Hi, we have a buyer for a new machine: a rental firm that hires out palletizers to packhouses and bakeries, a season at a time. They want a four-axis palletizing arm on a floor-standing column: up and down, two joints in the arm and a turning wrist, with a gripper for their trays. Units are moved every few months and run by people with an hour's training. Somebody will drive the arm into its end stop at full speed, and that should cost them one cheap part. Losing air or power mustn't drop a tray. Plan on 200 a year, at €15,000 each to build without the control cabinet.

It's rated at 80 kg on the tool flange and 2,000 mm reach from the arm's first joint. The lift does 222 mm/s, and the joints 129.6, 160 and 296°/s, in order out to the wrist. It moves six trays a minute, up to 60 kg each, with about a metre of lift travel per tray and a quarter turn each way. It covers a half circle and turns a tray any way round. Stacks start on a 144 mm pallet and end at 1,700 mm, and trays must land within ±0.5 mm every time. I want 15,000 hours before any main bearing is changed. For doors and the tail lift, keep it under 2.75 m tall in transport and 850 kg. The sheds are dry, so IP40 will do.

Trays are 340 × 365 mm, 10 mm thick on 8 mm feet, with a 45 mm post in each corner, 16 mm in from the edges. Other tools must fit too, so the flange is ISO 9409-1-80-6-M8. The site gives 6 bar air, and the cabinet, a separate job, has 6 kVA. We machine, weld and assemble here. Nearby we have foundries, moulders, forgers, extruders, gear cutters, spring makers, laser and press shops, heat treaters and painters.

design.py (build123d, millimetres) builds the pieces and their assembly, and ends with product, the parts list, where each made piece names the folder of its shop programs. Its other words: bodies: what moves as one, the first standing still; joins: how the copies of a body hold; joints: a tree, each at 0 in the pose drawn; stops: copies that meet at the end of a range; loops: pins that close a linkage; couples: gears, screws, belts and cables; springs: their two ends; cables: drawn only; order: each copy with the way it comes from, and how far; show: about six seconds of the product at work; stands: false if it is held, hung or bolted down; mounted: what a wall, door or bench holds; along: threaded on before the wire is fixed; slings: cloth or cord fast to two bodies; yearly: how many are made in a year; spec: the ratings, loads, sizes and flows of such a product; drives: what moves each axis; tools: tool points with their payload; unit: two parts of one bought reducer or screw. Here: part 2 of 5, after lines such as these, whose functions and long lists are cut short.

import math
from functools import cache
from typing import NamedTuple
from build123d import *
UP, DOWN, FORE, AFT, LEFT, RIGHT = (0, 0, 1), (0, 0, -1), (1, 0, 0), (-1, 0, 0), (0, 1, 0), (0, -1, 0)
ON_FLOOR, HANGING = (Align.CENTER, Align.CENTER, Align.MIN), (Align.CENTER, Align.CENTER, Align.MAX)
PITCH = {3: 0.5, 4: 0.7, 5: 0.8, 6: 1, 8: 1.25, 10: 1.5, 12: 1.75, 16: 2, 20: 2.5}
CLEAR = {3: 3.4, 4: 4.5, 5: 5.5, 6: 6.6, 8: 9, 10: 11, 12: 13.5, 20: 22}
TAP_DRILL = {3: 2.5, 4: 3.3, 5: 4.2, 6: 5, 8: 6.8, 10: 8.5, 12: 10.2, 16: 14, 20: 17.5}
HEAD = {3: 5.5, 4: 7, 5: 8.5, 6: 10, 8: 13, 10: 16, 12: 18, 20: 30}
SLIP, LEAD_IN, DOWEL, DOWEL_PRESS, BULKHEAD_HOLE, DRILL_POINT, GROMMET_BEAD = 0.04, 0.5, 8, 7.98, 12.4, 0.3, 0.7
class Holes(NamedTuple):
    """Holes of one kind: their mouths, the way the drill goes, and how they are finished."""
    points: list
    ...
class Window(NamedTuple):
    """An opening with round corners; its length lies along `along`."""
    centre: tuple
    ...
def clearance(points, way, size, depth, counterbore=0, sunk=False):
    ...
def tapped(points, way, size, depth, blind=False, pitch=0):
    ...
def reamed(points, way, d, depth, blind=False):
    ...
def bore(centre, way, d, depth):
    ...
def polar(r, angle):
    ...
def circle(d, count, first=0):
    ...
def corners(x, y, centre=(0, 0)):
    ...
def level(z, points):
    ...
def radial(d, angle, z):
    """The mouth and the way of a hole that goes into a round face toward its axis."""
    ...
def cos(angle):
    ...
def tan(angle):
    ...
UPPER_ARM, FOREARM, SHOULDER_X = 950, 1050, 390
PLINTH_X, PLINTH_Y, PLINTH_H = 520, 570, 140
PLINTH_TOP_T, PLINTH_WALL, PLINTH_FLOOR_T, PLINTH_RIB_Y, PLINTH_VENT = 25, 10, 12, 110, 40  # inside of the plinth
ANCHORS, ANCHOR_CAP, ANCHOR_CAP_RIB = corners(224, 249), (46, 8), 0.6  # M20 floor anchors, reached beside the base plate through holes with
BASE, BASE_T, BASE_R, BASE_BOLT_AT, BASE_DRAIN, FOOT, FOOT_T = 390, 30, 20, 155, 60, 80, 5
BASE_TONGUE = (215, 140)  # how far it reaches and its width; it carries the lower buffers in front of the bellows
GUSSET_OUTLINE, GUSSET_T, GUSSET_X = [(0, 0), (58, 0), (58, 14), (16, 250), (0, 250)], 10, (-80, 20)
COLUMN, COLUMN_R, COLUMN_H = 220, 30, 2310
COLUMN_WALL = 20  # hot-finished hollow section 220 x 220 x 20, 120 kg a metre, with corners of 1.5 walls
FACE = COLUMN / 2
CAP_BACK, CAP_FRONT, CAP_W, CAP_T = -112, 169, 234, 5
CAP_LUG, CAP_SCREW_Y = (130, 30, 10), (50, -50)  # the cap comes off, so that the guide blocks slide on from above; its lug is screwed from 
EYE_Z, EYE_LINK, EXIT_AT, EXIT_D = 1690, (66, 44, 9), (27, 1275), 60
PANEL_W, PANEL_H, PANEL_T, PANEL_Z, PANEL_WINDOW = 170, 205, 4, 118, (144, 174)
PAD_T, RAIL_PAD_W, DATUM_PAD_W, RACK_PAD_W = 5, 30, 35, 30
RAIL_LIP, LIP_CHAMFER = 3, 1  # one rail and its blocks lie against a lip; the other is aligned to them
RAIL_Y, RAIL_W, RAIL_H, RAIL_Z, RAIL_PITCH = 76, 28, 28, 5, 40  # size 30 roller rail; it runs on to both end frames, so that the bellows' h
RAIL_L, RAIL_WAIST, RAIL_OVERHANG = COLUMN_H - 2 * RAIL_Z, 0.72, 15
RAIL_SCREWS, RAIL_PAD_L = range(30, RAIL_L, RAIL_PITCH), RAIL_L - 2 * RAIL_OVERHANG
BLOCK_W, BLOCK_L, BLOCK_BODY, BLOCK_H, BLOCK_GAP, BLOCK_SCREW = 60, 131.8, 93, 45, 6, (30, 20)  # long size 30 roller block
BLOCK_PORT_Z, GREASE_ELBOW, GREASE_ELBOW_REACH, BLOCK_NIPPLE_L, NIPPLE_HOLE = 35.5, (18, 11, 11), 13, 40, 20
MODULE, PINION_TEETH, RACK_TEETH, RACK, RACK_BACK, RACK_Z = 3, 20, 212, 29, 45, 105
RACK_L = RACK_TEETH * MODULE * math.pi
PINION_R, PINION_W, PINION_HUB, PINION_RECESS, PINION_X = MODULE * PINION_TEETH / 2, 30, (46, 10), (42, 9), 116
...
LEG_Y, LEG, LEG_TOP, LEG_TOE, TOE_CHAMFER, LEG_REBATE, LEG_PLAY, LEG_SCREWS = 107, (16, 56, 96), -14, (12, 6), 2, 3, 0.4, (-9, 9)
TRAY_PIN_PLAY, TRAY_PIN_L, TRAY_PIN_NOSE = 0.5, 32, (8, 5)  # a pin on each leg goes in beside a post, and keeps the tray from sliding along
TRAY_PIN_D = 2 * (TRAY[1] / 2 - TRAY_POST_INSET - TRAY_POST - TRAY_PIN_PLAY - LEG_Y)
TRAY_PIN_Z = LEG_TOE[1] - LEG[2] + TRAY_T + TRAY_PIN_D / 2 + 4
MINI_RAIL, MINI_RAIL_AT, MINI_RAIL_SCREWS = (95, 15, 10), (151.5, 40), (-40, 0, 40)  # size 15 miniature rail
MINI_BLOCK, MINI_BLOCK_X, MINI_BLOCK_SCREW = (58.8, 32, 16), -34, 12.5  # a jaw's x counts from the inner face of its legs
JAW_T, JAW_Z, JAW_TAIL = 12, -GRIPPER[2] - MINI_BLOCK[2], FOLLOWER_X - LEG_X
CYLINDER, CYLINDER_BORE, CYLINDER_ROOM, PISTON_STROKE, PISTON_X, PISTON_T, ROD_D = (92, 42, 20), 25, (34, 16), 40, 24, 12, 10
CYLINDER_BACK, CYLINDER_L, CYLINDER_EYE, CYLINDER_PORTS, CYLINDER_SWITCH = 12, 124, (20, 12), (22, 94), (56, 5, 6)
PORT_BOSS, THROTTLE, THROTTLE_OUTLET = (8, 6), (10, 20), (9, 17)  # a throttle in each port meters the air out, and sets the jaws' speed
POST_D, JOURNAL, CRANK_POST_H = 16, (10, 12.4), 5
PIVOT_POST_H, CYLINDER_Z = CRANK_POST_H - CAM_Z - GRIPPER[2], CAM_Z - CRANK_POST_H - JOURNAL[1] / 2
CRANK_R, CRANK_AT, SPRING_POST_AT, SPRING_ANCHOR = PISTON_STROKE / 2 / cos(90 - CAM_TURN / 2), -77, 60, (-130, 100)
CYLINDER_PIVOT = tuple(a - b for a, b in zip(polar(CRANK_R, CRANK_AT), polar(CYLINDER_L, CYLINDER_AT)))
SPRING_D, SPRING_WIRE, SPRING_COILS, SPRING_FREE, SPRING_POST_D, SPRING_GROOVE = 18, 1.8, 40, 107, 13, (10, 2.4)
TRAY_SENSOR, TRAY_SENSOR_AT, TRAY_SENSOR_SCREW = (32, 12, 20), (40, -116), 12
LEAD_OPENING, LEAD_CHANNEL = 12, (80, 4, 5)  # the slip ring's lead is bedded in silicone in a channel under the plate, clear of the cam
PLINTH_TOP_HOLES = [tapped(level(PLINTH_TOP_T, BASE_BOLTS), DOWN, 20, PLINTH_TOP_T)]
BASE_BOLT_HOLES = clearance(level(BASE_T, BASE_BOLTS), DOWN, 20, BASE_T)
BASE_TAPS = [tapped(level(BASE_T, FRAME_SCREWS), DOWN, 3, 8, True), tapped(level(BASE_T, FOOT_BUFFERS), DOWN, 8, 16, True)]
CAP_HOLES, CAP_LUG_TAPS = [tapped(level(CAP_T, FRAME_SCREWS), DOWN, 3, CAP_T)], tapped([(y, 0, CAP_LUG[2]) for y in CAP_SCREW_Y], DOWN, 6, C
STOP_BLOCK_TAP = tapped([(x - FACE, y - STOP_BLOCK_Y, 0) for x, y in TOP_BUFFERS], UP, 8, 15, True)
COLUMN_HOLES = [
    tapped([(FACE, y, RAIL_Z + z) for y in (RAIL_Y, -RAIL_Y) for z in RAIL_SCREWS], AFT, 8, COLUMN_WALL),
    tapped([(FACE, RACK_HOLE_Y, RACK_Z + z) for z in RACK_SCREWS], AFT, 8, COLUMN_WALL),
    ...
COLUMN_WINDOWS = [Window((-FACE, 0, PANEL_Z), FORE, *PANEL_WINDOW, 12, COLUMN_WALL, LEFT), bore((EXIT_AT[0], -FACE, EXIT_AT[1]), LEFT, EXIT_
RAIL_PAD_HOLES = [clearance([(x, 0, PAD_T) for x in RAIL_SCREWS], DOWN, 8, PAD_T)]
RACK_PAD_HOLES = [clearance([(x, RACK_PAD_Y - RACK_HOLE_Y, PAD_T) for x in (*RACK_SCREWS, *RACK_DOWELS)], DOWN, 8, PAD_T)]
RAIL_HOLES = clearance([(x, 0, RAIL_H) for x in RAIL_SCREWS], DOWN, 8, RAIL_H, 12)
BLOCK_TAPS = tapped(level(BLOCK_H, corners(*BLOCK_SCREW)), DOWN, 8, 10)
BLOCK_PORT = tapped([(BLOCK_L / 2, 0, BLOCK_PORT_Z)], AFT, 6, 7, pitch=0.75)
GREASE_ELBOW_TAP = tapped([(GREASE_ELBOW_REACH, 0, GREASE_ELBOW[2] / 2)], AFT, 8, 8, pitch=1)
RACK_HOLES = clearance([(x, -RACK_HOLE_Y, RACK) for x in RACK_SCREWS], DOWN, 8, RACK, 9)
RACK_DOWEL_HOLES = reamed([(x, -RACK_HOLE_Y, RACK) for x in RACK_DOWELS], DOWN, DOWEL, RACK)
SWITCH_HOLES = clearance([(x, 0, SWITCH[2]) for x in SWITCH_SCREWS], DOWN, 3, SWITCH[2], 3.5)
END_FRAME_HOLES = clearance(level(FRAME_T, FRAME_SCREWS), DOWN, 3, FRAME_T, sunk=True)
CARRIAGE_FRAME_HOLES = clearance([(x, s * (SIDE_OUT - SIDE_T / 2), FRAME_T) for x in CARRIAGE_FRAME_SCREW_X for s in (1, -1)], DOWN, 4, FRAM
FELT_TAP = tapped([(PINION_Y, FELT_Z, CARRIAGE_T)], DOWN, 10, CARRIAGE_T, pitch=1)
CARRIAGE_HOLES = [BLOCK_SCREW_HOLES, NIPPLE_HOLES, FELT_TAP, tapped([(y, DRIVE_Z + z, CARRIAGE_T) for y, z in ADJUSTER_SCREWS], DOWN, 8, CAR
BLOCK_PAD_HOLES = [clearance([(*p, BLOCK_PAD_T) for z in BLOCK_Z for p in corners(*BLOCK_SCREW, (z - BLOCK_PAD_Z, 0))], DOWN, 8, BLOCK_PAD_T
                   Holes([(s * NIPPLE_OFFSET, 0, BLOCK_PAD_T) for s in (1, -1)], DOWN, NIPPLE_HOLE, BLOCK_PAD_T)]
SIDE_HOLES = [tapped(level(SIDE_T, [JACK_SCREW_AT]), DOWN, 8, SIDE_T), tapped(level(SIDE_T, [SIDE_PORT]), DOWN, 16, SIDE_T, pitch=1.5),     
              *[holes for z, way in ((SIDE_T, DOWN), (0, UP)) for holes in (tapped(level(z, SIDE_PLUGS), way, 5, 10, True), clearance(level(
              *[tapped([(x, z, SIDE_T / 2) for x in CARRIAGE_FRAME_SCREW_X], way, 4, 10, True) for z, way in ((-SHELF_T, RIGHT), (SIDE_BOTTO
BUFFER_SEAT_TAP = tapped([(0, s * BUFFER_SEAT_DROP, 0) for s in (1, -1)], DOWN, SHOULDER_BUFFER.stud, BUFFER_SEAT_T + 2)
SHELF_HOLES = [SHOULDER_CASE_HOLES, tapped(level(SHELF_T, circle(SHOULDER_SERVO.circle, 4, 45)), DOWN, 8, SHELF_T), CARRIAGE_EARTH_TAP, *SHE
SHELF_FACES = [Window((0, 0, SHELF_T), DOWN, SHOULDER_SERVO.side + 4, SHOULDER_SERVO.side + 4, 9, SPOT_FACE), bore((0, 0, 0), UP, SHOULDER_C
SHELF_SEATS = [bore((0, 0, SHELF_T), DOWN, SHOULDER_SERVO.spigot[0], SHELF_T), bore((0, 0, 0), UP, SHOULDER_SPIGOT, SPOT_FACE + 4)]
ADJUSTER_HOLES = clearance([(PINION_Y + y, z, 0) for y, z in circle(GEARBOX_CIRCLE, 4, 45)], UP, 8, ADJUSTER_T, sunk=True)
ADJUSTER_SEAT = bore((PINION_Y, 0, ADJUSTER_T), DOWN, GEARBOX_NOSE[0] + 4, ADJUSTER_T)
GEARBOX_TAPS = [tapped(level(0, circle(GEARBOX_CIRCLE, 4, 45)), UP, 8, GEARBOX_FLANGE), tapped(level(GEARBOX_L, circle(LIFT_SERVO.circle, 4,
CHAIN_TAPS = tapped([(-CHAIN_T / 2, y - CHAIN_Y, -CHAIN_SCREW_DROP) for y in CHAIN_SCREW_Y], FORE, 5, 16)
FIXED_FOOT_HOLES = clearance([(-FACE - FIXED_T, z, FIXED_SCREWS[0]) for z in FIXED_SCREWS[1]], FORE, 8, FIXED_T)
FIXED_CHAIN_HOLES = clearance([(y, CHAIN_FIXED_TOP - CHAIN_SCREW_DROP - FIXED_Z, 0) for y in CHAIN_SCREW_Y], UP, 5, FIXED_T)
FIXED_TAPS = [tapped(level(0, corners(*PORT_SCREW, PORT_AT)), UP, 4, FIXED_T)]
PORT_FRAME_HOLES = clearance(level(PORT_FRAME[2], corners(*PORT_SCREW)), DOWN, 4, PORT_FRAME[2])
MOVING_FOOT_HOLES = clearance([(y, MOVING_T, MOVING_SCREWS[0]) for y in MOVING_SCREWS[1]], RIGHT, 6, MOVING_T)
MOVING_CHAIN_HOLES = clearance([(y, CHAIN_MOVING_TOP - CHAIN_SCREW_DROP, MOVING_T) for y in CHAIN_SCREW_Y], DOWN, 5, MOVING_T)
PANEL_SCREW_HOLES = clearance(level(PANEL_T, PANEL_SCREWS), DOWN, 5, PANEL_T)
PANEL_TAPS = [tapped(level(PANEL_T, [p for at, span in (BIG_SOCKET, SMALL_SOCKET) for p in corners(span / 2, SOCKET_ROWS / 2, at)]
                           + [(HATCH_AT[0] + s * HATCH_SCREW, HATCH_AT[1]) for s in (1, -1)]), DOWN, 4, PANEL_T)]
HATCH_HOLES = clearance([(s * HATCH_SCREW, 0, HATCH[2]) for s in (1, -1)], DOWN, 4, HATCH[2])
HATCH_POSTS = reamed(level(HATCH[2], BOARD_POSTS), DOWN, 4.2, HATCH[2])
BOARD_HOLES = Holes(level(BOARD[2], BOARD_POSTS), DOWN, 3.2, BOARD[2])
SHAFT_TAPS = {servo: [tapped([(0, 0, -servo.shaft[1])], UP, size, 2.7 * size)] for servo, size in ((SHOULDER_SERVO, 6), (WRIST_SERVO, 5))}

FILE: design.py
SERVICE_HOLES = clearance(level(SERVICE[2], SERVICE_SCREWS), DOWN, 4, SERVICE[2])
VALVE_HOLES = clearance([(VALVE_X, y, SERVICE[2]) for y in VALVE_SCREWS], DOWN, 3, SERVICE[2])
VALVE_TAPS = tapped([(0, y, 0) for y in VALVE_SCREWS], DOWN, 3, 8)
ADAPTER_HOLES = [tapped(level(ADAPTER_BOSS[1], circle(WRIST_SERVO.circle, 4, 45)), DOWN, 5, 11, True), tapped(level(0, ADAPTER_SCREWS), UP, 5, ADAPTER_T),
                 clearance(level(0, WAVE_SCREWS), UP, 5, ADAPTER_T)]
ADAPTER_PORTS = [tapped(*radial(ADAPTER_D, angle, ADAPTER_T / 2), GREASE_PORT, 10, True) for angle in (90, 270)]
ADAPTER_DUCTS = [Holes(port.points, port.way, GREASE_DUCT, (ADAPTER_D - ADAPTER_ROOM) / 2 + 0.2) for port in ADAPTER_PORTS]
WAVE_OUTPUT_TAPS = tapped(level(-WAVE_L, circle(WAVE_OUT_CIRCLE, 6, 30)), UP, 6, 10)
SWIVEL_Z = WAVE_L + FLANGE_L - WAVE_CASE[1] - SWIVEL_L
SWIVEL_HOLES = [tapped(level(SWIVEL_L, WAVE_SCREWS), DOWN, 5, SWIVEL_L - SWIVEL_NECK[1]), Holes(level(0, SLIP_RING_PINS), UP, SLIP_RING_PIN_D, 5, blind=True)]
SWIVEL_PORTS = [tapped(*radial(SWIVEL_RING[0], inlet, z - SWIVEL_Z), 5, 7, True) for z, (inlet, _) in AIR_WAYS.items()]
SWIVEL_DUCTS = [Holes(port.points, port.way, AIR_DUCT - 0.3, (SWIVEL_RING[0] - AIR_GROOVE[0]) / 2 + 0.2) for port in SWIVEL_PORTS]
TOOL_BOLTS, TOOL_DOWEL = circle(TOOL_CIRCLE, 6, 30), polar(TOOL_CIRCLE / 2, 0)
FLANGE_SCREW_HOLES = clearance(level(TOOL_RECESS[1], circle(WAVE_OUT_CIRCLE, 6, 30)), UP, 6, FLANGE_L - TOOL_RECESS[1], 10)
FLANGE_HOLES = [FLANGE_SCREW_HOLES, tapped(level(0, TOOL_BOLTS), UP, 8, FLANGE_T), reamed(level(0, [TOOL_DOWEL]), UP, DOWEL, FLANGE_T),
                Holes(level(0, [LEAD_AT]), UP, LEAD_BOSS[0], FLANGE_T)]
FLANGE_OUTLETS = tapped([(*polar(AIR_PORT_R, outlet), BARB_WELL[1]) for _, outlet in AIR_WAYS.values()], UP, 5, 5.5, True)
SLIP_RING_LEAD_Z = FLANGE_T + SLIP_RING[1] / 2
# The ducts' mouths in the rotor are countersunk, so that they pass the O-rings without cutting them
FLANGE_DUCTS = [duct for z, (_, outlet) in AIR_WAYS.items() for duct in (
    Holes([(*polar(AIR_PORT_R, outlet), BARB_WELL[1])], UP, 3, z + 2 - BARB_WELL[1], blind=True),
    Holes(*radial(SWIVEL_ROTOR, outlet, z), AIR_DUCT, SWIVEL_ROTOR / 2 - AIR_PORT_R, blind=True, sink=AIR_DUCT + 0.8))]
GRIPPER_BOLT_HOLES = clearance(level(0, TOOL_BOLTS), UP, 8, GRIPPER[2])
GRIPPER_POST_TAPS = tapped(level(0, [CYLINDER_PIVOT, SPRING_ANCHOR]), UP, 6, GRIPPER[2])
GRIPPER_HOLES = [GRIPPER_BOLT_HOLES, GRIPPER_POST_TAPS, reamed(level(0, [TOOL_DOWEL]), UP, DOWEL_PRESS, GRIPPER[2]),
                 tapped([(x + dx, y, 0) for x, y in corners(*MINI_RAIL_AT) for dx in MINI_RAIL_SCREWS], UP, 3, 7.5, True),
                 tapped([(TRAY_SENSOR_AT[0] + s * TRAY_SENSOR_SCREW, TRAY_SENSOR_AT[1], 0) for s in (1, -1)], UP, 3, 7.5, True)]
GRIPPER_SEAT, GRIPPER_OPENING = bore((0, 0, GRIPPER[2]), DOWN, *TOOL_RECESS), bore((0, 0, GRIPPER[2]), DOWN, HUB_NECK + 1, GRIPPER[2])
GRIPPER_CHANNEL = Window((LEAD_AT[0], LEAD_AT[1] - (LEAD_CHANNEL[0] - LEAD_CHANNEL[1]) / 2, 0), UP, *LEAD_CHANNEL[:2], LEAD_CHANNEL[1] / 2, LEAD_CHANNEL[2], LEFT)
CAM_SEAT, CAM_OPENING = bore((0, 0, 0), UP, CAM_BEARING[1] - CAM_PRESS, CAM_BEARING[2]), bore((0, 0, 0), UP, CAM_LIP, CAM_T)
CAM_SLOT_ENDS = [-CAM_SLOT_X * tan(angle) for angle in (CAM_LOCK, CAM_OPEN)]
CAM_SLOTS = [Window((s * CAM_SLOT_X, s * sum(CAM_SLOT_ENDS) / 2, 0), UP, round(CAM_SLOT_ENDS[1] - CAM_SLOT_ENDS[0] + FOLLOWER[0] + 3), FOLLOWER[0] + CAM_SLOT_PLAY,
                    (FOLLOWER[0] + CAM_SLOT_PLAY) / 2, CAM_T, LEFT) for s in (1, -1)]
CAM_TAPS = tapped([(*polar(CRANK_R, angle - CAM_OPEN), 0) for angle in (CRANK_AT, SPRING_POST_AT)], UP, 6, CAM_T)
CAM_BOLT_HOLES = Holes(level(0, circle(TOOL_CIRCLE, 6, 30 - CAM_OPEN)), UP, CAM_BOLT_HOLE, CAM_T)  # the gripper's bolts pass here when the jaws are open
MINI_RAIL_HOLES = clearance([(x, 0, MINI_RAIL[2]) for x in MINI_RAIL_SCREWS], DOWN, 3, MINI_RAIL[2], 4)
MINI_BLOCK_TAPS = tapped(level(MINI_BLOCK[2], corners(MINI_BLOCK_SCREW, MINI_BLOCK_SCREW)), DOWN, 3, 5)
JAW_SCREW_HOLES = clearance([(*p, 0) for s in (1, -1) for p in corners(MINI_BLOCK_SCREW, MINI_BLOCK_SCREW, (MINI_BLOCK_X, s * MINI_RAIL_AT[1]))], UP, 3, JAW_T, 4)
FOLLOWER_TAP = tapped([(JAW_TAIL, 0, 0)], UP, 6, JAW_T)
JAW_TAPS = tapped([(LEG_REBATE, s * LEG_Y + y, JAW_T / 2) for s in (1, -1) for y in LEG_SCREWS], AFT, 6, 12, True)
LEG_JAW_Z = JAW_Z - JAW_T / 2 - LEG_TOP
LEG_HOLES = clearance([(LEG[0], y, LEG_JAW_Z) for y in LEG_SCREWS] + [(LEG[0], 0, TRAY_PIN_Z)], AFT, 6, LEG[0], 7)
TRAY_PIN_TAP = tapped([(0, 0, 0)], UP, 6, 14, True)
CYLINDER_TAPS = tapped([(x, CYLINDER[1] / 2 + PORT_BOSS[1], 0) for x in CYLINDER_PORTS], RIGHT, 5, PORT_BOSS[1])
TRAY_SENSOR_HOLES = clearance([(s * TRAY_SENSOR_SCREW, 0, TRAY_SENSOR[2]) for s in (1, -1)], DOWN, 3, TRAY_SENSOR[2])

# ---- Half sections of the turned pieces, as (radius, z)
PAD_SPIGOT_SIDE = [(PAD_SPIGOT[0] / 2 - 1, -PAD_SPIGOT[1]), ((PAD_SPIGOT[0] - SLIP) / 2, 1 - PAD_SPIGOT[1]), ((PAD_SPIGOT[0] - SLIP) / 2, 0)]
SHOULDER_PAD_SECTION = [(0, -PAD_SPIGOT[1]), *PAD_SPIGOT_SIDE, (SHOULDER_PAD_D / 2, 0),
                        (SHOULDER_PAD_D / 2, SHOULDER_PAD_T), ((SHOULDER_PILOT - SLIP) / 2, SHOULDER_PAD_T), ((SHOULDER_PILOT - SLIP) / 2, SHOULDER_PAD_T + PAD_PILOT_H - LEAD_IN),
                        (SHOULDER_PILOT / 2 - LEAD_IN, SHOULDER_PAD_T + PAD_PILOT_H), (0, SHOULDER_PAD_T + PAD_PILOT_H)]
ELBOW_PAD_SECTION = [(GUARD_SEAT / 2, -PAD_SPIGOT[1]), *PAD_SPIGOT_SIDE, (ELBOW_OUTPUT / 2, 0),
                     (ELBOW_OUTPUT / 2, ELBOW_PAD_T), ((ELBOW_PILOT - SLIP) / 2, ELBOW_PAD_T), ((ELBOW_PILOT - SLIP) / 2, ELBOW_PAD_T + PAD_PILOT_H - LEAD_IN),
                     (ELBOW_PILOT / 2 - LEAD_IN, ELBOW_PAD_T + PAD_PILOT_H), (GUARD_COLLAR[0] / 2 + 0.1, ELBOW_PAD_T + PAD_PILOT_H), (GUARD_COLLAR[0] / 2 + 0.1, ELBOW_PAD_T), (GUARD_SEAT / 2, ELBOW_PAD_T)]
RING_GROOVES = [(PULLEY_BEARING_Z - CIRCLIP_IN[1] - 0.1, PULLEY_BEARING_Z), (RING_CLIP_Z, RING_CLIP_Z + CIRCLIP_IN[1] + 0.1)]
RING_SECTION = [(ELBOW_SPIGOT / 2 + LEAD_IN, 0), (RING_D / 2, 0), (RING_D / 2, RING_T), ((RING_BOSS[0] - SLIP) / 2, RING_T), ((RING_BOSS[0] - SLIP) / 2, RING_BOSS[1] - 1),
                (RING_BOSS[0] / 2 - 1, RING_BOSS[1]), (ELBOW_BEARING[1] / 2 + LEAD_IN, RING_BOSS[1]), (ELBOW_BEARING[1] / 2, RING_BOSS[1] - LEAD_IN), (ELBOW_SEAL[1] / 2, SEAT_DEPTH + LEAD_IN), (ELBOW_SEAL[1] / 2 + LEAD_IN, SEAT_DEPTH),
                (ELBOW_SPIGOT / 2, SEAT_DEPTH), (ELBOW_SPIGOT / 2, LEAD_IN)]
GUARD_SECTION = [(GUARD[0] / 2, -GUARD_TAIL), (GUARD[1] / 2 - LEAD_IN, -GUARD_TAIL), (GUARD[1] / 2, LEAD_IN - GUARD_TAIL), (GUARD[1] / 2, 0), (GUARD_COLLAR[0] / 2, 0),
                 (GUARD_COLLAR[0] / 2, GUARD_COLLAR[1]), (GUARD[1] / 2, GUARD_COLLAR[1]),
                 (GUARD[1] / 2, GUARD_L - LEAD_IN), (GUARD[1] / 2 - LEAD_IN, GUARD_L), (GUARD[0] / 2, GUARD_L)]
SPACER_SECTION = [(SPACER[0] / 2, 0), (SPACER[1] / 2, 0), (SPACER[1] / 2, SPACER[2]), (SPACER[0] / 2, SPACER[2])]
ADAPTER_SEAL_Z = ADAPTER_BOSS[1] - 4 - WRIST_SEAL[2]
ADAPTER_SECTION = [(WAVE_SPIGOT[0] / 2 + LEAD_IN, 0), (ADAPTER_D / 2, 0), (ADAPTER_D / 2, ADAPTER_T), ((ADAPTER_BOSS[0] - SLIP) / 2, ADAPTER_T), ((ADAPTER_BOSS[0] - SLIP) / 2, ADAPTER_BOSS[1] - LEAD_IN),
                   (ADAPTER_BOSS[0] / 2 - LEAD_IN, ADAPTER_BOSS[1]), (WRIST_SERVO.spigot[0] / 2 + LEAD_IN, ADAPTER_BOSS[1]), (WRIST_SERVO.spigot[0] / 2, ADAPTER_BOSS[1] - LEAD_IN),
                   (WRIST_SERVO.spigot[0] / 2, ADAPTER_BOSS[1] - 4), (WRIST_SEAL[1] / 2 + LEAD_IN, ADAPTER_BOSS[1] - 4), (WRIST_SEAL[1] / 2, ADAPTER_BOSS[1] - 4 - LEAD_IN), (WRIST_SEAL[1] / 2, ADAPTER_SEAL_Z),
                   (11, ADAPTER_SEAL_Z), (11, ADAPTER_SEAL_Z - 2), (ADAPTER_ROOM / 2, ADAPTER_SEAL_Z - 2), (ADAPTER_ROOM / 2, WAVE_SPIGOT[1] + 0.3), (WAVE_SPIGOT[0] / 2, WAVE_SPIGOT[1] + 0.3), (WAVE_SPIGOT[0] / 2, LEAD_IN)]
SWIVEL_BORE, SWIVEL_STEP = SWIVEL_ROTOR + SWIVEL_PLAY, FLANGE_L - SWIVEL_Z - 0.5
SWIVEL_SECTION = [(SWIVEL_BORE / 2 + LEAD_IN, 0), (SWIVEL_RING[0] / 2 - 1, 0), (SWIVEL_RING[0] / 2, 1), (SWIVEL_RING[0] / 2, SWIVEL_NECK[1]), (WAVE_CASE[0] / 2, SWIVEL_NECK[1]), (WAVE_CASE[0] / 2, SWIVEL_L),
                  (WAVE_NOSE[0] / 2 + LEAD_IN, SWIVEL_L), (WAVE_NOSE[0] / 2, SWIVEL_L - LEAD_IN), (WAVE_NOSE[0] / 2, SWIVEL_L - WAVE_NOSE[1] - 0.5), (WAVE_OUTPUT / 2 + 2, SWIVEL_L - WAVE_NOSE[1] - 0.5),
                  (WAVE_OUTPUT / 2 + 2, SWIVEL_STEP), (SWIVEL_BORE / 2, SWIVEL_STEP), (SWIVEL_BORE / 2, LEAD_IN)]
SWIVEL_GROOVES = [(z - SWIVEL_Z, *O_RING_GROOVE) for z in O_RING_Z] + [(z - SWIVEL_Z, *AIR_GROOVE) for z in AIR_WAYS]
FLANGE_SECTION = [(TOOL_RECESS[0] / 2 + LEAD_IN, 0), (FLANGE_D / 2 - 1, 0), (FLANGE_D / 2, 1), (FLANGE_D / 2, FLANGE_T), (SWIVEL_ROTOR / 2, FLANGE_T), (SWIVEL_ROTOR / 2, FLANGE_L - 2), (SWIVEL_ROTOR / 2 - 0.7, FLANGE_L),
                  ((WAVE_PILOT - SLIP) / 2, FLANGE_L), ((WAVE_PILOT - SLIP) / 2, FLANGE_L + 2), (WAVE_PILOT / 2 - LEAD_IN, FLANGE_L + 2.5), (0, FLANGE_L + 2.5), (0, BARB_WELL[1]),
                  (BARB_WELL[0] / 2, BARB_WELL[1]), (BARB_WELL[0] / 2, TOOL_RECESS[1]), (TOOL_RECESS[0] / 2, TOOL_RECESS[1]), (TOOL_RECESS[0] / 2, LEAD_IN)]
HUB_R, HUB_TOP, HUB_END, HUB_SEAT_R = (TOOL_RECESS[0] - SLIP) / 2, TOOL_RECESS[1] - 0.1, CAM_Z - 4, CAM_BEARING[0] / 2
HUB_GROOVE = CAM_Z - CAM_CLIP[1] - 0.1, CAM_Z
CENTRING_SECTION = [(HUB_BORE / 2, HUB_END), (HUB_SEAT_R - LEAD_IN, HUB_END), (HUB_SEAT_R, HUB_END + LEAD_IN), (HUB_SEAT_R, CAM_Z + CAM_BEARING[2]), (HUB_NECK / 2, CAM_Z + CAM_BEARING[2]),
                    (HUB_NECK / 2, -TOOL_RECESS[1]), (HUB_R, -TOOL_RECESS[1]), (HUB_R, HUB_TOP - LEAD_IN), (HUB_R - LEAD_IN, HUB_TOP), (HUB_BORE / 2, HUB_TOP)]
POST_SECTIONS = {height: [(CLEAR[6] / 2, 0), (POST_D / 2, 0), (POST_D / 2, height), ((JOURNAL[0] - SLIP) / 2, height), ((JOURNAL[0] - SLIP) / 2, height + JOURNAL[1] - LEAD_IN),
                          (JOURNAL[0] / 2 - LEAD_IN, height + JOURNAL[1]), (CLEAR[6] / 2, height + JOURNAL[1])] for height in (CRANK_POST_H, PIVOT_POST_H)}
SPRING_POST_SECTIONS = {height: [(CLEAR[6] / 2, 0), (SPRING_POST_D / 2, 0), (SPRING_POST_D / 2, height + JOURNAL[1] - LEAD_IN), (SPRING_POST_D / 2 - LEAD_IN, height + JOURNAL[1]),
                                 (CLEAR[6] / 2, height + JOURNAL[1])] for height in POST_SECTIONS}
SPRING_POST_GROOVES = {height: [height + (JOURNAL[1] + s * SPRING_GROOVE[1]) / 2 for s in (-1, 1)] for height in POST_SECTIONS}
TRAY_PIN_SECTION = [(0, 0), (TRAY_PIN_D / 2, 0), (TRAY_PIN_D / 2, TRAY_PIN_L - TRAY_PIN_NOSE[0]), (TRAY_PIN_D / 2 - TRAY_PIN_NOSE[1], TRAY_PIN_L), (0, TRAY_PIN_L)]


# ---- Features, each added to the piece that is being built
def facing(origin, z, x=None):
    return Location(Plane(origin, x_dir=x, z_dir=z))


def cut_holes(*kinds):
    for holes in kinds:
        with Locations(*[facing(p, -Vector(holes.way)) for p in holes.points]):
            Cylinder(holes.d / 2, holes.depth, align=HANGING, mode=Mode.SUBTRACT)
            if holes.blind and holes.kind != "ream":
                d, depth = (TAP_DRILL[holes.d], holes.depth + 2 * PITCH[holes.d]) if holes.kind == "tap" else (holes.d, holes.depth)
                Cylinder(d / 2, depth, align=HANGING, mode=Mode.SUBTRACT)
                with Locations((0, 0, -depth)):
                    Cone(0, d / 2, DRILL_POINT * d, align=HANGING, mode=Mode.SUBTRACT)
            if holes.head:
                Cylinder(holes.head[0] / 2, holes.head[1], align=HANGING, mode=Mode.SUBTRACT)
            if holes.sink:
                Cone(holes.d / 2, holes.sink / 2, (holes.sink - holes.d) / 2, align=HANGING, mode=Mode.SUBTRACT)


def rounded(length, width, radius):
    if 2 * radius < min(length, width):
        return RectangleRounded(length, width, radius)
    return Circle(radius) if length == width else SlotOverall(length, width)


def cut_windows(*windows):
    for w in windows:
        with BuildSketch(Plane(w.centre, x_dir=w.along, z_dir=w.way)) as opening:
            rounded(w.length, w.width, w.radius)
        extrude(opening.sketch, w.depth, dir=w.way, mode=Mode.SUBTRACT)


def cut_lead_ins(*seats, below=0, size=LEAD_IN):
    """Chamfers the mouths of round seats, which may lie below the face that they are measured from."""
    cut_holes(*[Holes([seat.centre], seat.way, seat.width, below + size, sink=seat.width + 2 * (below + size)) for seat in seats])


def slab(length, width, thickness, radius=0, centre=(0, 0), z=0, mode=Mode.ADD):
    with BuildSketch(Plane.XY.offset(z)) as outline:
        with Locations(centre):
            rounded(length, width, radius) if radius else Rectangle(length, width)
    extrude(outline.sketch, thickness, dir=UP, mode=mode)


def prism(points, height, plane=Plane.XY, mode=Mode.ADD):
    with BuildSketch(plane) as outline:
        with BuildLine():
            Polyline(*points, close=True)
        make_face()
    extrude(outline.sketch, height, dir=plane.z_dir, mode=mode)


def turned(section, mode=Mode.ADD):
    with BuildSketch(Plane.XZ) as half:
        with BuildLine():
            Polyline(*section, close=True)
        make_face()
    revolve(half.sketch, Axis.Z, mode=mode)


def disc(d, z0, z1, inside=0, mode=Mode.ADD):
    turned([(inside / 2, z0), (d / 2, z0), (d / 2, z1), (inside / 2, z1)], mode)


def strip(middle, thickness, plane, width):
    """Sheet bent along its middle line, with an inside radius of one thickness."""
    with BuildSketch(plane) as section:
        with BuildLine():
            FilletPolyline(*middle, radius=1.5 * thickness)
        trace(line_width=thickness)
    extrude(section.sketch, width, dir=plane.z_dir)


def keyway(key, d, z, sunk):
    """A round-ended seat on the +x side of a shaft."""
    cut_windows(Window((d / 2, 0, z), AFT, key[2], key[0], key[0] / 2, sunk, UP))


def hub_keyway(key, d, z0, z1, sunk):
    slab(key[1] + 0.2, key[0] + SLIP, z1 - z0, centre=(d / 2 - sunk + (key[1] + 0.2) / 2, 0), z=z0, mode=Mode.SUBTRACT)


def key_depth(key):
    return key[1] * 0.6


def u_outline(x, y, inner_x, inner_y):
    return [(FACE, -y), (x, -y), (x, y), (FACE, y), (FACE, inner_y), (inner_x, inner_y), (inner_x, -inner_y), (FACE, -inner_y)]


# ---- Plinth and column weldments
def make_plinth_top():
    with BuildPart() as piece:
        slab(PLINTH_X, PLINTH_Y, PLINTH_TOP_T)
        cut_holes(Holes(level(0, ANCHORS), UP, ANCHOR_CAP[0], PLINTH_TOP_T), *PLINTH_TOP_HOLES)
    return piece.part


def make_anchor_cap():
    d, height = ANCHOR_CAP
    with BuildPart() as piece:
        turned([(0, 0), (d / 2 + ANCHOR_CAP_RIB, 0), (d / 2 + ANCHOR_CAP_RIB, 2 - height), (d / 2 - 1, -height), (0, -height)])
    return piece.part


def make_plinth_floor():
    with BuildPart() as piece:
        slab(PLINTH_X - 2 * PLINTH_WALL, PLINTH_Y - 2 * PLINTH_WALL, PLINTH_FLOOR_T)
        cut_holes(clearance(level(0, ANCHORS), UP, 20, PLINTH_FLOOR_T))
    return piece.part


def make_plinth_side():
    with BuildPart() as piece:
        slab(PLINTH_Y, PLINTH_H - PLINTH_TOP_T, PLINTH_WALL)
    return piece.part


def make_plinth_end():
    with BuildPart() as piece:
        slab(PLINTH_X - 2 * PLINTH_WALL, PLINTH_H - PLINTH_TOP_T, PLINTH_WALL)
    return piece.part


def make_plinth_rib():
    with BuildPart() as piece:
        slab(PLINTH_X - 2 * PLINTH_WALL, PLINTH_H - PLINTH_TOP_T - PLINTH_FLOOR_T, PLINTH_WALL)
        Hole(PLINTH_VENT / 2)
    return piece.part

def make_foot_pad():
    with BuildPart() as piece:
        slab(FOOT, FOOT, FOOT_T, BASE_R)
        Hole(CLEAR[20] / 2)
    return piece.part


def make_base_plate():
    with BuildPart() as piece:
        slab(BASE, BASE, BASE_T, BASE_R)
        slab(*BASE_TONGUE, BASE_T, BASE_R / 2, (BASE_TONGUE[0] / 2, 0))
        Hole(BASE_DRAIN / 2)
        cut_holes(BASE_BOLT_HOLES, *BASE_TAPS)
    return piece.part


def make_gusset():
    with BuildPart() as piece:
        prism(GUSSET_OUTLINE, GUSSET_T)
    return piece.part


def make_column():
    with BuildPart() as piece:
        with BuildSketch():
            RectangleRounded(COLUMN, COLUMN, COLUMN_R)
            RectangleRounded(COLUMN - 2 * COLUMN_WALL, COLUMN - 2 * COLUMN_WALL, COLUMN_R - COLUMN_WALL, mode=Mode.SUBTRACT)
        extrude(amount=COLUMN_H)
        cut_windows(*COLUMN_WINDOWS)
        cut_holes(*COLUMN_HOLES)
    return piece.part


def make_cap():
    with BuildPart() as piece:
        slab(CAP_FRONT - CAP_BACK, CAP_W, CAP_T, 2, ((CAP_FRONT + CAP_BACK) / 2, 0))
        cut_holes(*CAP_HOLES)
    return piece.part


def make_cap_lug():
    with BuildPart() as piece:
        slab(*CAP_LUG)
        cut_holes(CAP_LUG_TAPS)
    return piece.part


def make_stop_block():
    with BuildPart() as piece:
        slab(*STOP_BLOCK, centre=(STOP_BLOCK[0] / 2, 0))
        cut_holes(STOP_BLOCK_TAP)
    return piece.part


def lipped_section(near, seat, far, thickness, lip):
    """A pad across its width: its seat ends at a lip with a lead-in."""
    top = thickness + lip
    return [(near, 0), (far, 0), (far, top), (seat + LIP_CHAMFER, top), (seat, top - LIP_CHAMFER), (seat, thickness), (near, thickness)]


def make_rail_pad():
    with BuildPart() as piece:
        prism(lipped_section(-RAIL_PAD_W / 2, RAIL_W / 2, DATUM_PAD_W - RAIL_PAD_W / 2, PAD_T, RAIL_LIP), RAIL_PAD_L, Plane.YZ.offset(RAIL_OVERHANG))
        cut_holes(*RAIL_PAD_HOLES)
    return piece.part


def make_plain_rail_pad():
    with BuildPart() as piece:
        slab(RAIL_PAD_L, RAIL_PAD_W, PAD_T, centre=(RAIL_L / 2, 0))
        cut_holes(*RAIL_PAD_HOLES)
    return piece.part


def make_rack_pad():
    with BuildPart() as piece:
        slab(RACK_L, RACK_PAD_W, PAD_T, centre=(RACK_L / 2, 0))
        cut_holes(*RACK_PAD_HOLES)
    return piece.part


# ---- Guide, rack and bellows
def rail_section(width, height, play=0):
    """A profile rail, waisted for its tracks."""
    w, waist = width / 2 + play, RAIL_WAIST * width / 2 + play
    half = [(w, 0), (w, 0.3 * height + play), (waist, 0.42 * height + play), (waist, 0.6 * height - play), (w, 0.72 * height - play), (w, height + play)]
    return half + [(-y, z) for y, z in reversed(half)]


def make_rail():
    with BuildPart() as piece:
        prism(rail_section(RAIL_W, RAIL_H), RAIL_L, Plane.YZ)
        cut_holes(RAIL_HOLES)
    return piece.part


def make_guide_block():
    with BuildPart() as piece:
        slab(BLOCK_BODY, BLOCK_W, BLOCK_H - BLOCK_GAP, z=BLOCK_GAP)
        slab(BLOCK_L, BLOCK_W - 2, BLOCK_H - BLOCK_GAP - 2, z=BLOCK_GAP)
        prism(rail_section(RAIL_W, RAIL_H, SLIP), BLOCK_L, Plane.YZ.offset(-BLOCK_L / 2), Mode.SUBTRACT)
        cut_holes(BLOCK_TAPS, BLOCK_PORT)
    return piece.part


def make_grease_elbow():
    length, width, height = GREASE_ELBOW
    with BuildPart() as piece:
        slab(length, width, height, centre=(GREASE_ELBOW_REACH - length / 2, 0))
        disc(BLOCK_PORT.d, -5, 0)
        cut_holes(GREASE_ELBOW_TAP, Holes([(0, 0, -5)], UP, GREASE_DUCT, 7 + height / 2), Holes(GREASE_ELBOW_TAP.points, AFT, GREASE_DUCT - 0.5, GREASE_ELBOW_REACH))
    return piece.part


def make_rack():
    pitch, slope, line = MODULE * math.pi, math.tan(math.radians(20)), RACK - MODULE - RACK_BACK
    tip, root = pitch / 4 - MODULE * slope - 0.04, pitch / 4 + 1.25 * MODULE * slope - 0.04
    flank = [(-root, -1.25 * MODULE), (-tip, MODULE), (tip, MODULE), (root, -1.25 * MODULE)]
    teeth = [((k + 0.5) * pitch + x, line + y) for k in range(RACK_TEETH) for x, y in flank]
    with BuildPart() as piece:
        prism([(0, -RACK_BACK), (0, line - 1.25 * MODULE), *teeth, (RACK_L, line - 1.25 * MODULE), (RACK_L, -RACK_BACK)], RACK)
        cut_holes(RACK_HOLES, RACK_DOWEL_HOLES)
    return piece.part


def pinion_outline():
    base = PINION_R * cos(20)

    def half_angle(r):
        roll = math.acos(min(base / r, 1))
        return math.degrees((MODULE * math.pi / 4 - 0.04) / PINION_R + tan(20) - math.radians(20) - math.tan(roll) + roll)

    radii = [PINION_R - 1.25 * MODULE, *[base + (PINION_R + MODULE - base) * k / 4 for k in range(5)]]
    flank = [(r, -half_angle(r)) for r in radii] + [(r, half_angle(r)) for r in reversed(radii)]
    return [polar(r, 360 * k / PINION_TEETH + a) for k in range(PINION_TEETH) for r, a in flank]


def make_pinion():
    with BuildPart() as piece:
        prism(pinion_outline(), PINION_W)
        disc(PINION_HUB[0], PINION_W, PINION_W + PINION_HUB[1])
        Hole(GEARBOX_SHAFT / 2)
        disc(PINION_RECESS[0], 0, PINION_RECESS[1], mode=Mode.SUBTRACT)
        hub_keyway(PINION_KEY, GEARBOX_SHAFT, 0, PINION_W + PINION_HUB[1], key_depth(PINION_KEY))
    return piece.part


def make_felt_pinion():
    with BuildPart() as piece:
        prism(pinion_outline(), PINION_W)
        Hole(FELT_AXLE[0] / 2 + SLIP)
    return piece.part


def make_felt_axle():
    (journal, collar), stud_r, low = (d / 2 for d in FELT_AXLE), FELT_TAP.d / 2, PINION_X - CARRIAGE_X
    high, middle = low + PINION_W, low + PINION_W / 2
    with BuildPart() as piece:
        turned([(0, low - 2), (collar, low - 2), (collar, low - SLIP), (journal, low - SLIP), (journal, high + SLIP), (collar, high + SLIP), (collar, 0), (stud_r, 0), (stud_r, FELT_STUD), (0, FELT_STUD)])
        cut_holes(Holes([(0, 0, FELT_STUD)], DOWN, GREASE_DUCT + 1, FELT_STUD - middle + 2), Holes([(journal, 0, middle)], AFT, GREASE_DUCT, 2 * journal))
    return piece.part


def make_end_washer():
    with BuildPart() as piece:
        disc(END_WASHER[0], 0, END_WASHER[1], CLEAR[10])
    return piece.part


def make_limit_switch():
    with BuildPart() as piece:
        slab(*SWITCH)
        cut_holes(SWITCH_HOLES)
    return piece.part


def make_buffer(d, height, stud, stud_l):
    with BuildPart() as piece:
        turned([(0, -stud_l), (stud / 2, -stud_l), (stud / 2, 0), (d / 2, 0), (d / 2, height - 2), (d / 2 - 2, height), (0, height)])
    return piece.part


def make_crush_buffer(buffer):
    r, base, cap = buffer.d / 2, 4, 3
    with BuildPart() as piece:
        turned([(0, -buffer.stud_l), (buffer.stud / 2, -buffer.stud_l), (buffer.stud / 2, 0), (r, 0), (r, buffer.length - 1), (r - 1, buffer.length), (0, buffer.length)])
        disc(buffer.d - 2 * buffer.wall, base, buffer.length - cap, mode=Mode.SUBTRACT)
        with BuildSketch(Plane.XY.offset(buffer.length)):
            RegularPolygon(3, 6, major_radius=False)
        extrude(amount=-cap, mode=Mode.SUBTRACT)
    return piece.part


def make_bellows(length):
    half_fold = (length - 2 * CUFF_T) / (2 * FOLDS)
    depth = math.sqrt(PLEAT ** 2 - half_fold ** 2)

    def fold(k):
        inset = depth * (1 - k % 2)
        points = u_outline(BELLOWS_X - inset, BELLOWS_Y - inset, BELLOWS_X - inset - CLOTH, BELLOWS_Y - inset - CLOTH)
        return Face(Wire.make_polygon(level(CUFF_T + k * half_fold, points)))

    (front_x, inner), waist = BELLOWS_ROOM, RAIL_Y + RAIL_WAIST * RAIL_W / 2 + 0.6
    half = [(BELLOWS_X - 1, BELLOWS_Y - 1), (FACE, BELLOWS_Y - 1), (FACE, inner), (HOOK_X[0], inner), (HOOK_X[0], waist), (HOOK_X[1], waist), (HOOK_X[1], inner), (front_x, inner)]
    with BuildPart() as piece:
        loft([fold(k) for k in range(2 * FOLDS + 1)], ruled=True)
        for z in (0, length - CUFF_T):
            prism(u_outline(BELLOWS_X, BELLOWS_Y, front_x - CLOTH, inner - CLOTH), CUFF_T, Plane.XY.offset(z))
        for k in range(2 * HOOK_EVERY - 1, 2 * FOLDS, 2 * HOOK_EVERY):
            prism(half + [(x, -y) for x, y in reversed(half)], STIFFENER_T, Plane.XY.offset(CUFF_T + k * half_fold - STIFFENER_T / 2))
    return piece.part


def make_end_frame():
    with BuildPart() as piece:
        prism(u_outline(BELLOWS_X, BELLOWS_Y, *FRAME_OPENING), FRAME_T)
        cut_holes(END_FRAME_HOLES)
    return piece.part


def make_carriage_frame():
    with BuildPart() as piece:
        prism(u_outline(BELLOWS_X, SIDE_OUT, *FRAME_OPENING), FRAME_T)
        cut_holes(CARRIAGE_FRAME_HOLES)
    return piece.part


# ---- Carriage
def make_carriage_plate():
    with BuildPart() as piece:
        slab(CARRIAGE_W, CARRIAGE_H - SHELF_T, CARRIAGE_T, centre=(0, -(CARRIAGE_H + SHELF_T) / 2))
        with Locations((PINION_Y, DRIVE_Z)):
            Hole(GEARBOX_NOSE[0] / 2 + 2 + ADJUSTER_PLAY)
        cut_holes(*CARRIAGE_HOLES)
    return piece.part


def make_block_pad():
    section = lipped_section(-BLOCK_W / 2, BLOCK_W / 2, BLOCK_PAD_BAR[0] - BLOCK_W / 2, BLOCK_PAD_T, BLOCK_LIP)
    with BuildPart() as piece:
        prism([(y, BLOCK_PAD_T - z) for y, z in section], BLOCK_PAD_L, Plane.YZ.offset(-BLOCK_PAD_L / 2))
        cut_holes(*BLOCK_PAD_HOLES)
    return piece.part


def make_plain_block_pad():
    with BuildPart() as piece:
        slab(BLOCK_PAD_L, BLOCK_W, BLOCK_PAD_T)
        cut_holes(*BLOCK_PAD_HOLES)
    return piece.part


def make_side_plate():
    with BuildPart() as piece:
        with BuildSketch() as outline:
            Polygon(*SIDE_OUTLINE, align=None)
            fillet(outline.vertices().sort_by_distance((SIDE_STOP_X, SIDE_NECK_Z))[0], SIDE_NECK_R)
        extrude(amount=SIDE_T)
        cut_holes(*SIDE_HOLES)
    return piece.part


def make_buffer_seat():
    width, height = BUFFER_SEAT
    half, end, slope = width / 2, height / 2, tan(SHOULDER_STOP - 90)
    start, angle = BUFFER_SEAT_RELIEF
    low, high = -start * tan(angle), (end - start) * tan(angle)
    back = Plane((0, 0, -BUFFER_SEAT_T), x_dir=LEFT, z_dir=(1, 0, slope))
    with BuildPart() as piece:
        prism([(-half, 0), (half, 0), (half, half * slope - BUFFER_SEAT_T), (-half, -half * slope - BUFFER_SEAT_T)], height, Plane.XZ.offset(-end))
        chamfer(piece.edges().filter_by(Axis.Z).group_by(Axis.X)[-1], BUFFER_SEAT_CORNER)
        for y in end, -end:
            prism([(0, low), (y, low), (y, high)], 2 * width, back.offset(-width), Mode.SUBTRACT)
        cut_holes(BUFFER_SEAT_TAP)
    return piece.part


def make_shoulder_plate():
    back = CARRIAGE_X - SHOULDER_X
    with BuildPart() as piece:
        with BuildSketch() as outline:
            with Locations(((back + SHELF_NOSE) / 2, 0)):
                Rectangle(SHELF_NOSE - back, SHELF_W)
            fillet(outline.vertices().group_by(Axis.X)[-1], SHELF_R)
            with Locations((SHELF_CABLE[0] - SHOULDER_X, 0)):
                Circle(SHELF_CABLE[1] / 2, mode=Mode.SUBTRACT)
        extrude(amount=SHELF_T)
        cut_windows(*SHELF_FACES, *SHELF_SEATS)
        cut_holes(*SHELF_HOLES)
        cut_lead_ins(*SHELF_SEATS, below=SPOT_FACE)
    return piece.part


def make_stop_lug():
    with BuildPart() as piece:
        prism(LUG_OUTLINE, LUG_T)
    return piece.part


def make_sight_block():
    with BuildPart() as piece:
        slab(*SIGHT_BLOCK)
    return piece.part


def make_adjusting_plate():
    with BuildPart() as piece:
        slab(ADJUSTER_W, ADJUSTER_H, ADJUSTER_T, 5)
        cut_windows(ADJUSTER_SEAT, *[Window((*p, 0), UP, CLEAR[8] + 2 * ADJUSTER_PLAY, CLEAR[8], CLEAR[8] / 2, ADJUSTER_T) for p in ADJUSTER_SCREWS])
        cut_holes(ADJUSTER_HOLES)
        cut_lead_ins(ADJUSTER_SEAT)
    return piece.part


# ---- Cable chain, brackets and connector panel
def make_cable_chain():
    middle, left, right = CHAIN_FIXED_X + CHAIN_R, CHAIN_FIXED_TOP - CHAIN_END_L[0], CARRIAGE_Z + CHAIN_MOVING_TOP - CHAIN_END_L[1]

    def band(thickness, width, mode):
        a, b = CHAIN_R + thickness / 2, CHAIN_R - thickness / 2
        with BuildSketch(Plane.XZ) as side:
            with BuildLine():
                Polyline((middle - a, CHAIN_BEND_Z), (middle - a, left), (middle - b, left), (middle - b, CHAIN_BEND_Z))
                Polyline((middle + a, CHAIN_BEND_Z), (middle + a, right), (middle + b, right), (middle + b, CHAIN_BEND_Z))
                for r in (a, b):
                    CenterArc((middle, CHAIN_BEND_Z), r, 180, 180)
            make_face()
        extrude(side.sketch, width / 2, both=True, mode=mode)

    with BuildPart() as piece:
        band(CHAIN_T, CHAIN_W, Mode.ADD)
        band(CHAIN_T - 2 * CLOTH, CHAIN_W - 2 * CLOTH, Mode.SUBTRACT)
    return piece.part


def make_chain_end(moving):
    """The fixed end is open at the top; the moving end lets the cables out at its side."""
    length = CHAIN_END_L[moving]
    with BuildPart() as piece:
        slab(CHAIN_T, CHAIN_W, length, z=-length)
        slab(CHAIN_T - 2 * CHAIN_WALL, CHAIN_W - 2 * CHAIN_SIDE, length - CHAIN_WALL * moving, z=-length, mode=Mode.SUBTRACT)
        if moving:
            cut_windows(Window((-CHAIN_T / 2, 0, CHAIN_OUTLET[2] - CHAIN_MOVING_TOP), FORE, *CHAIN_OUTLET[:2], 4, CHAIN_WALL, LEFT))
        cut_holes(CHAIN_TAPS)
    return piece.part


def make_fixed_bracket():
    t = FIXED_T
    with BuildPart() as piece:
        strip([(-FACE - t / 2, FIXED_FOOT), (-FACE - t / 2, t / 2), (BRACKET_EDGE + t / 2, t / 2), (BRACKET_EDGE + t / 2, FIXED_LIP)], t, Plane.XZ.offset(-FIXED_H), FIXED_H)
        cut_windows(bore((*PORT_AT, 0), UP, PORT_D, t), bore((*PORT_GLAND, 0), UP, BULKHEAD_HOLE, t))
        cut_holes(FIXED_FOOT_HOLES, FIXED_CHAIN_HOLES, *FIXED_TAPS)
    return piece.part


def make_moving_bracket():
    t = MOVING_T
    with BuildPart() as piece:
        slab(MOVING_INNER - BRACKET_EDGE - 2 * t, MOVING_H - 2 * t, t, centre=((MOVING_INNER + BRACKET_EDGE) / 2 + t, MOVING_H / 2 + t))
        strip([(4 * t, t / 2), (t / 2, t / 2), (t / 2, MOVING_FOOT[1])], t, Plane.YZ.offset(MOVING_INNER - MOVING_FOOT[0]), MOVING_FOOT[0])
        strip([(BRACKET_EDGE + 4 * t, t / 2), (BRACKET_EDGE + t / 2, t / 2), (BRACKET_EDGE + t / 2, MOVING_LIP[1])], t, Plane.XZ.offset(-MOVING_H), MOVING_LIP[0])
        cut_windows(Window((CHAIN_Y, CHAIN_OUTLET[2], 0), UP, CHAIN_OUTLET[0] + 4, CHAIN_OUTLET[1] + 4, 6, t))
        cut_holes(MOVING_FOOT_HOLES, MOVING_CHAIN_HOLES)
    return piece.part


def make_entry_frame():
    with BuildPart() as piece:
        slab(*PORT_FRAME, 6)
        slab(*PORT_OPENING, PORT_FRAME[2], 4, mode=Mode.SUBTRACT)
        cut_holes(PORT_FRAME_HOLES)
    return piece.part


def make_panel():
    with BuildPart() as piece:
        slab(PANEL_W, PANEL_H, PANEL_T, 3)
        for at, span in BIG_SOCKET, SMALL_SOCKET:
            slab(span - 18, 35, PANEL_T, 2, at, mode=Mode.SUBTRACT)
        slab(*HATCH_OPENING, PANEL_T, 2, HATCH_AT, mode=Mode.SUBTRACT)
        cut_holes(Holes(level(0, AIR_INLETS), UP, BULKHEAD_HOLE, PANEL_T), PANEL_SCREW_HOLES, *PANEL_TAPS)
    return piece.part


def socket_holes(span):
    return clearance(level(4, corners(span / 2, SOCKET_ROWS / 2)), DOWN, 4, 4)


def make_panel_socket(span, pins, end_levers):
    """A rectangular bulkhead housing with its pin insert, and a locking lever at each end or one along its side."""
    with BuildPart() as piece:
        slab(span + 10, 43, 4, 3)
        slab(span - 10, 43, SOCKET_H, 5)
        slab(span - 18, 35, SOCKET_H, 3, z=12, mode=Mode.SUBTRACT)
        slab(span - 20, 33, 16, 2, z=-16)
        with Locations((0, 0, 12)), GridLocations((span - 34) / (pins - 1), 14, pins, 2):
            Cylinder(1.5, 10, align=ON_FLOOR)
        if end_levers:
            for spot in corners(span / 2 - 5, 22.5):
                slab(30, 2, 8, centre=spot, z=SOCKET_H - 10)
            for side in (1, -1):
                slab(4, 47, 12, centre=(side * (span / 2 + 9), 0), z=SOCKET_H - 10)
        else:
            for side in (1, -1):
                slab(2, 14, 8, centre=(side * (span / 2 - 4), 0), z=SOCKET_H - 14)
                slab(2, 24, 6, centre=(side * (span / 2 - 6), -16), z=SOCKET_H - 8)
            slab(span - 10, 5, 10, centre=(0, -26), z=SOCKET_H - 8)
        cut_holes(socket_holes(span))
    return piece.part


def make_hatch():
    with BuildPart() as piece:
        slab(*HATCH, 4)
        cut_holes(HATCH_HOLES, HATCH_POSTS)
    return piece.part


def make_battery_board():
    with BuildPart() as piece:
        slab(*BOARD)
        cut_holes(BOARD_HOLES)
    return piece.part


def make_eye_bolt():
    length, width, wire = EYE_LINK
    with BuildPart() as piece:
        turned([(0, -27), (8, -27), (8, 0), (17.5, 0), (17.5, 8), (13, 12), (0, 12)])
        with Locations(facing((0, 0, 20), LEFT)):
            Torus(11, 6.5)
        with BuildSketch(Plane.YZ, mode=Mode.PRIVATE) as link:
            with Locations((0, 22 + length / 2)):
                SlotOverall(length, width, rotation=90)
        path = link.sketch.wire()
        with BuildSketch(Plane(path @ 0, z_dir=path % 0)):
            Circle(wire / 2)
        sweep(path=path)
    return piece.part


def make_grommet(length, width, sheet):
    """A lip on the near side of the wall, and a bead that snaps out behind it."""
    with BuildPart() as piece:
        slab(length + 6, width + 6, 2, width / 2 + 3)
        slab(length, width, sheet, width / 2, z=-sheet)
        slab(length + 2 * GROMMET_BEAD, width + 2 * GROMMET_BEAD, 2, width / 2 + GROMMET_BEAD, z=-sheet - 2)
        slab(length - 4, width - 4, sheet + 4, width / 2 - 2, z=-sheet - 2, mode=Mode.SUBTRACT)
    return piece.part


def make_earth_lug():
    d, thickness, length = EARTH_LUG
    with BuildPart() as piece:
        disc(d, 0, thickness)
        slab(length, 6, thickness, centre=(length / 2, 0))
        slab(8, 7, 5, 1, (length - 4, 0))
        Hole(CLEAR[5] / 2)
    return piece.part


def make_fitting(thread, thread_l, flats, height, passage=0):
    """A screw-in fitting: thread, hexagon and round nose."""
    with BuildPart() as piece:
        with BuildSketch():
            RegularPolygon(flats / 2, 6, major_radius=False)
        extrude(amount=height * 0.4)
        turned([(0, -thread_l), (thread / 2, -thread_l), (thread / 2, 0), (flats * 0.44, 0), (flats * 0.44, height - 1), (flats * 0.44 - 1, height), (0, height)])
        if passage:
            Hole(passage / 2)
    return piece.part


def make_port_plug():
    """DIN 7604 form A, M16 x 1.5."""
    with BuildPart() as piece:
        with BuildSketch():
            RegularPolygon(11, 6, major_radius=False)
        extrude(amount=6)
        disc(16, -8, 0)
    return piece.part


def make_air_elbow():
    with BuildPart() as piece:
        add(make_fitting(12, 16, 17, 14))
        disc(12, 0, AIR_ELBOW_H)
        with Locations(facing((-8, 0, AIR_ELBOW_H), FORE)):
            Cylinder(7.5, 28, align=ON_FLOOR)
        cut_holes(Holes([(0, 0, -16)], UP, 4, 16 + AIR_ELBOW_H), Holes([(20, 0, AIR_ELBOW_H)], AFT, 6.2, 23))
    return piece.part


# ---- Servos
def servo_holes(servo):
    return clearance(level(servo.flange, circle(servo.circle, 4, 45)), DOWN, servo.screw, servo.flange)


def servo_room(servo):
    """Where the rotor's drum begins and ends."""
    return servo.flange + 6, servo.length - 8 - servo.brake


def servo_bearing(servo):
    """Bore, outside and width of the rotor's bearings, and where the two sit."""
    return (servo.shaft[0] + SLIP, 2 * servo.shaft[0], MOTOR_BEARING_W), (3, servo.length - MOTOR_BEARING_W)


def servo_sockets(servo):
    """Mouths of the power and the encoder socket, and the way each plug goes in."""
    width, height, reach, z = servo.socket
    x = -servo.side / 2 - reach
    if servo is LIFT_SERVO:
        return [tapped([(x + 13, y, z - height / 2)], UP, 12, 8, pitch=1) for y in (-14, 14)]
    if servo is SHOULDER_SERVO:
        return [tapped([p], FORE, 12, 8, pitch=1) for p in ((x, 0, z), (-servo.cap[0] / 2 - 8, 0, servo.length + 14))]
    return [tapped([(x, y, z)], FORE, 12, 8, pitch=1) for y in (-width / 4, width / 4)]


def make_stator(servo):
    side, body, notch = servo.side, servo.side - 2, servo.circle / 2 / math.sqrt(2) - HEAD[servo.screw] / 2 - 2
    low, high = servo_room(servo)
    width, height, reach, z = servo.socket
    spigot, proud = (servo.spigot[0] - SLIP) / 2, servo.spigot[1]
    front, rear = servo.flange + round(side * END_SHIELDS[0]), servo.length - round(side * END_SHIELDS[1])
    with BuildPart() as piece:
        with BuildSketch() as flange:
            Rectangle(side, side)
            chamfer(flange.vertices(), side * 0.05)
        extrude(amount=servo.flange)
        for start, end, across in (servo.flange, front, side), (front, rear, body), (rear, servo.length, side):
            with BuildSketch(Plane.XY.offset(start)):
                Rectangle(across, 2 * notch)
                Rectangle(2 * notch, across)
                Circle(notch * math.sqrt(2) + 2)
            extrude(amount=end - start)
        with Locations((0, 0, front)), PolarLocations(body / 2, 4), Locations(*[(0, s * share * notch) for s in (1, -1) for share in SERVO_RIBS]):
            Box(3, notch * 0.1, rear - front, align=ON_FLOOR, mode=Mode.SUBTRACT)
        if side == SHOULDER_SERVO.side:
            with BuildSketch(Plane.XY.offset(servo.length)):
                with PolarLocations(TIE_SCREW_R, 4, 45):
                    Circle(HEAD[5] / 2)
                    RegularPolygon(2.3, 6, mode=Mode.SUBTRACT)
            extrude(amount=3)
        turned([(0, 0), (spigot, 0), (spigot, LEAD_IN - proud), (spigot - LEAD_IN, -proud), (0, -proud)])
        slab(reach + 4, width, height, 3, (-side / 2 - reach / 2 + 2, 0), z - height / 2)
        disc(servo.rotor + 1, low, high, mode=Mode.SUBTRACT)
        if servo.brake:
            disc(servo.rotor + 8, high + 2, high + servo.brake, mode=Mode.SUBTRACT)
        for seat in servo_bearing(servo)[1]:
            disc(servo_bearing(servo)[0][1], seat, seat + MOTOR_BEARING_W, mode=Mode.SUBTRACT)
        Hole(servo.shaft[0] / 2 + 0.2)
        cut_holes(servo_holes(servo), *servo_sockets(servo)[:1 if servo is SHOULDER_SERVO else 2])
    return piece.part


def servo_key_z(servo):
    return -servo.shaft[1] + 1.5 + servo.key[2] / 2


def make_rotor(servo):
    low, high = servo_room(servo)
    with BuildPart() as piece:
        r = servo.shaft[0] / 2
        turned([(0, -servo.shaft[1]), (r - LEAD_IN, -servo.shaft[1]), (r, LEAD_IN - servo.shaft[1]), (r, low + SLIP), (servo.rotor / 2, low + SLIP),
                (servo.rotor / 2, high - SLIP), (r, high - SLIP), (r, servo.length + 6), (0, servo.length + 6)])
        keyway(servo.key, servo.shaft[0], servo_key_z(servo), key_depth(servo.key))
        cut_holes(*SHAFT_TAPS.get(servo, []))
    return piece.part


def make_motor_bearing(servo):
    return make_ring(*servo_bearing(servo)[0])


def make_brake(servo):
    high = servo_room(servo)[1]
    with BuildPart() as piece:
        disc(servo.rotor + 8, high + 2, high + servo.brake, servo.shaft[0] + 1)
    return piece.part


def make_encoder(servo):
    d, top = servo.cap[0], servo.length + servo.cap[1]
    with BuildPart() as piece:
        turned([(0, top), (d / 2 - 3, top), (d / 2, top - 3), (d / 2, servo.length), (servo.shaft[0] / 2 + 0.5, servo.length), (servo.shaft[0] / 2 + 0.5, servo.length + 7), (0, servo.length + 7)])
        if servo is SHOULDER_SERVO:
            slab(14, 22, 24, 2, (-d / 2 - 1, 0), servo.length)
            cut_holes(servo_sockets(servo)[1])
    return piece.part


def make_plug(d):
    """A round plug with its coupling thread."""
    with BuildPart() as piece:
        turned([(0, -7), (6, -7), (6, 0), (d / 2, 0), (d / 2, 9), (d / 2 - 1.5, 10), (d / 2 - 2, PLUG_L), (0, PLUG_L)])
    return piece.part


def make_key(key):
    """DIN 6885 form A, as it lies in a shaft along z."""
    with BuildPart() as piece:
        with BuildSketch(Plane.YZ):
            SlotOverall(key[2], key[0], rotation=90)
        extrude(amount=key[1])
    return piece.part

# ---- Reducers, bearings, seals and the belt
def make_gearbox_housing():
    nose, nose_l = GEARBOX_NOSE
    with BuildPart() as piece:
        slab(GEARBOX_SIDE, GEARBOX_SIDE, GEARBOX_FLANGE, 6)
        turned([(0, -nose_l), (nose / 2, -nose_l), (nose / 2, -ADJUSTER_T + 1), (ADJUSTER_SEAT.width / 2 - SLIP / 2, -ADJUSTER_T + 2), (ADJUSTER_SEAT.width / 2 - SLIP / 2, 0),
                (52, 0), (52, GEARBOX_L), (0, GEARBOX_L)])
        slab(LIFT_SERVO.side, LIFT_SERVO.side, 20, 8, z=GEARBOX_L - 20)
        turned([(0, -nose_l), (20 + SLIP, -nose_l), (20 + SLIP, 8), (42, 8), (42, 44), (21, 44), (21, GEARBOX_L - 6), (LIFT_SERVO.spigot[0] / 2, GEARBOX_L - 6),
                (LIFT_SERVO.spigot[0] / 2, GEARBOX_L), (0, GEARBOX_L)], Mode.SUBTRACT)
        for z in GEARBOX_BEARING_Z:
            disc(GEARBOX_BEARING[1], z, z + GEARBOX_BEARING[2], mode=Mode.SUBTRACT)
        cut_holes(*GEARBOX_TAPS)
    return piece.part
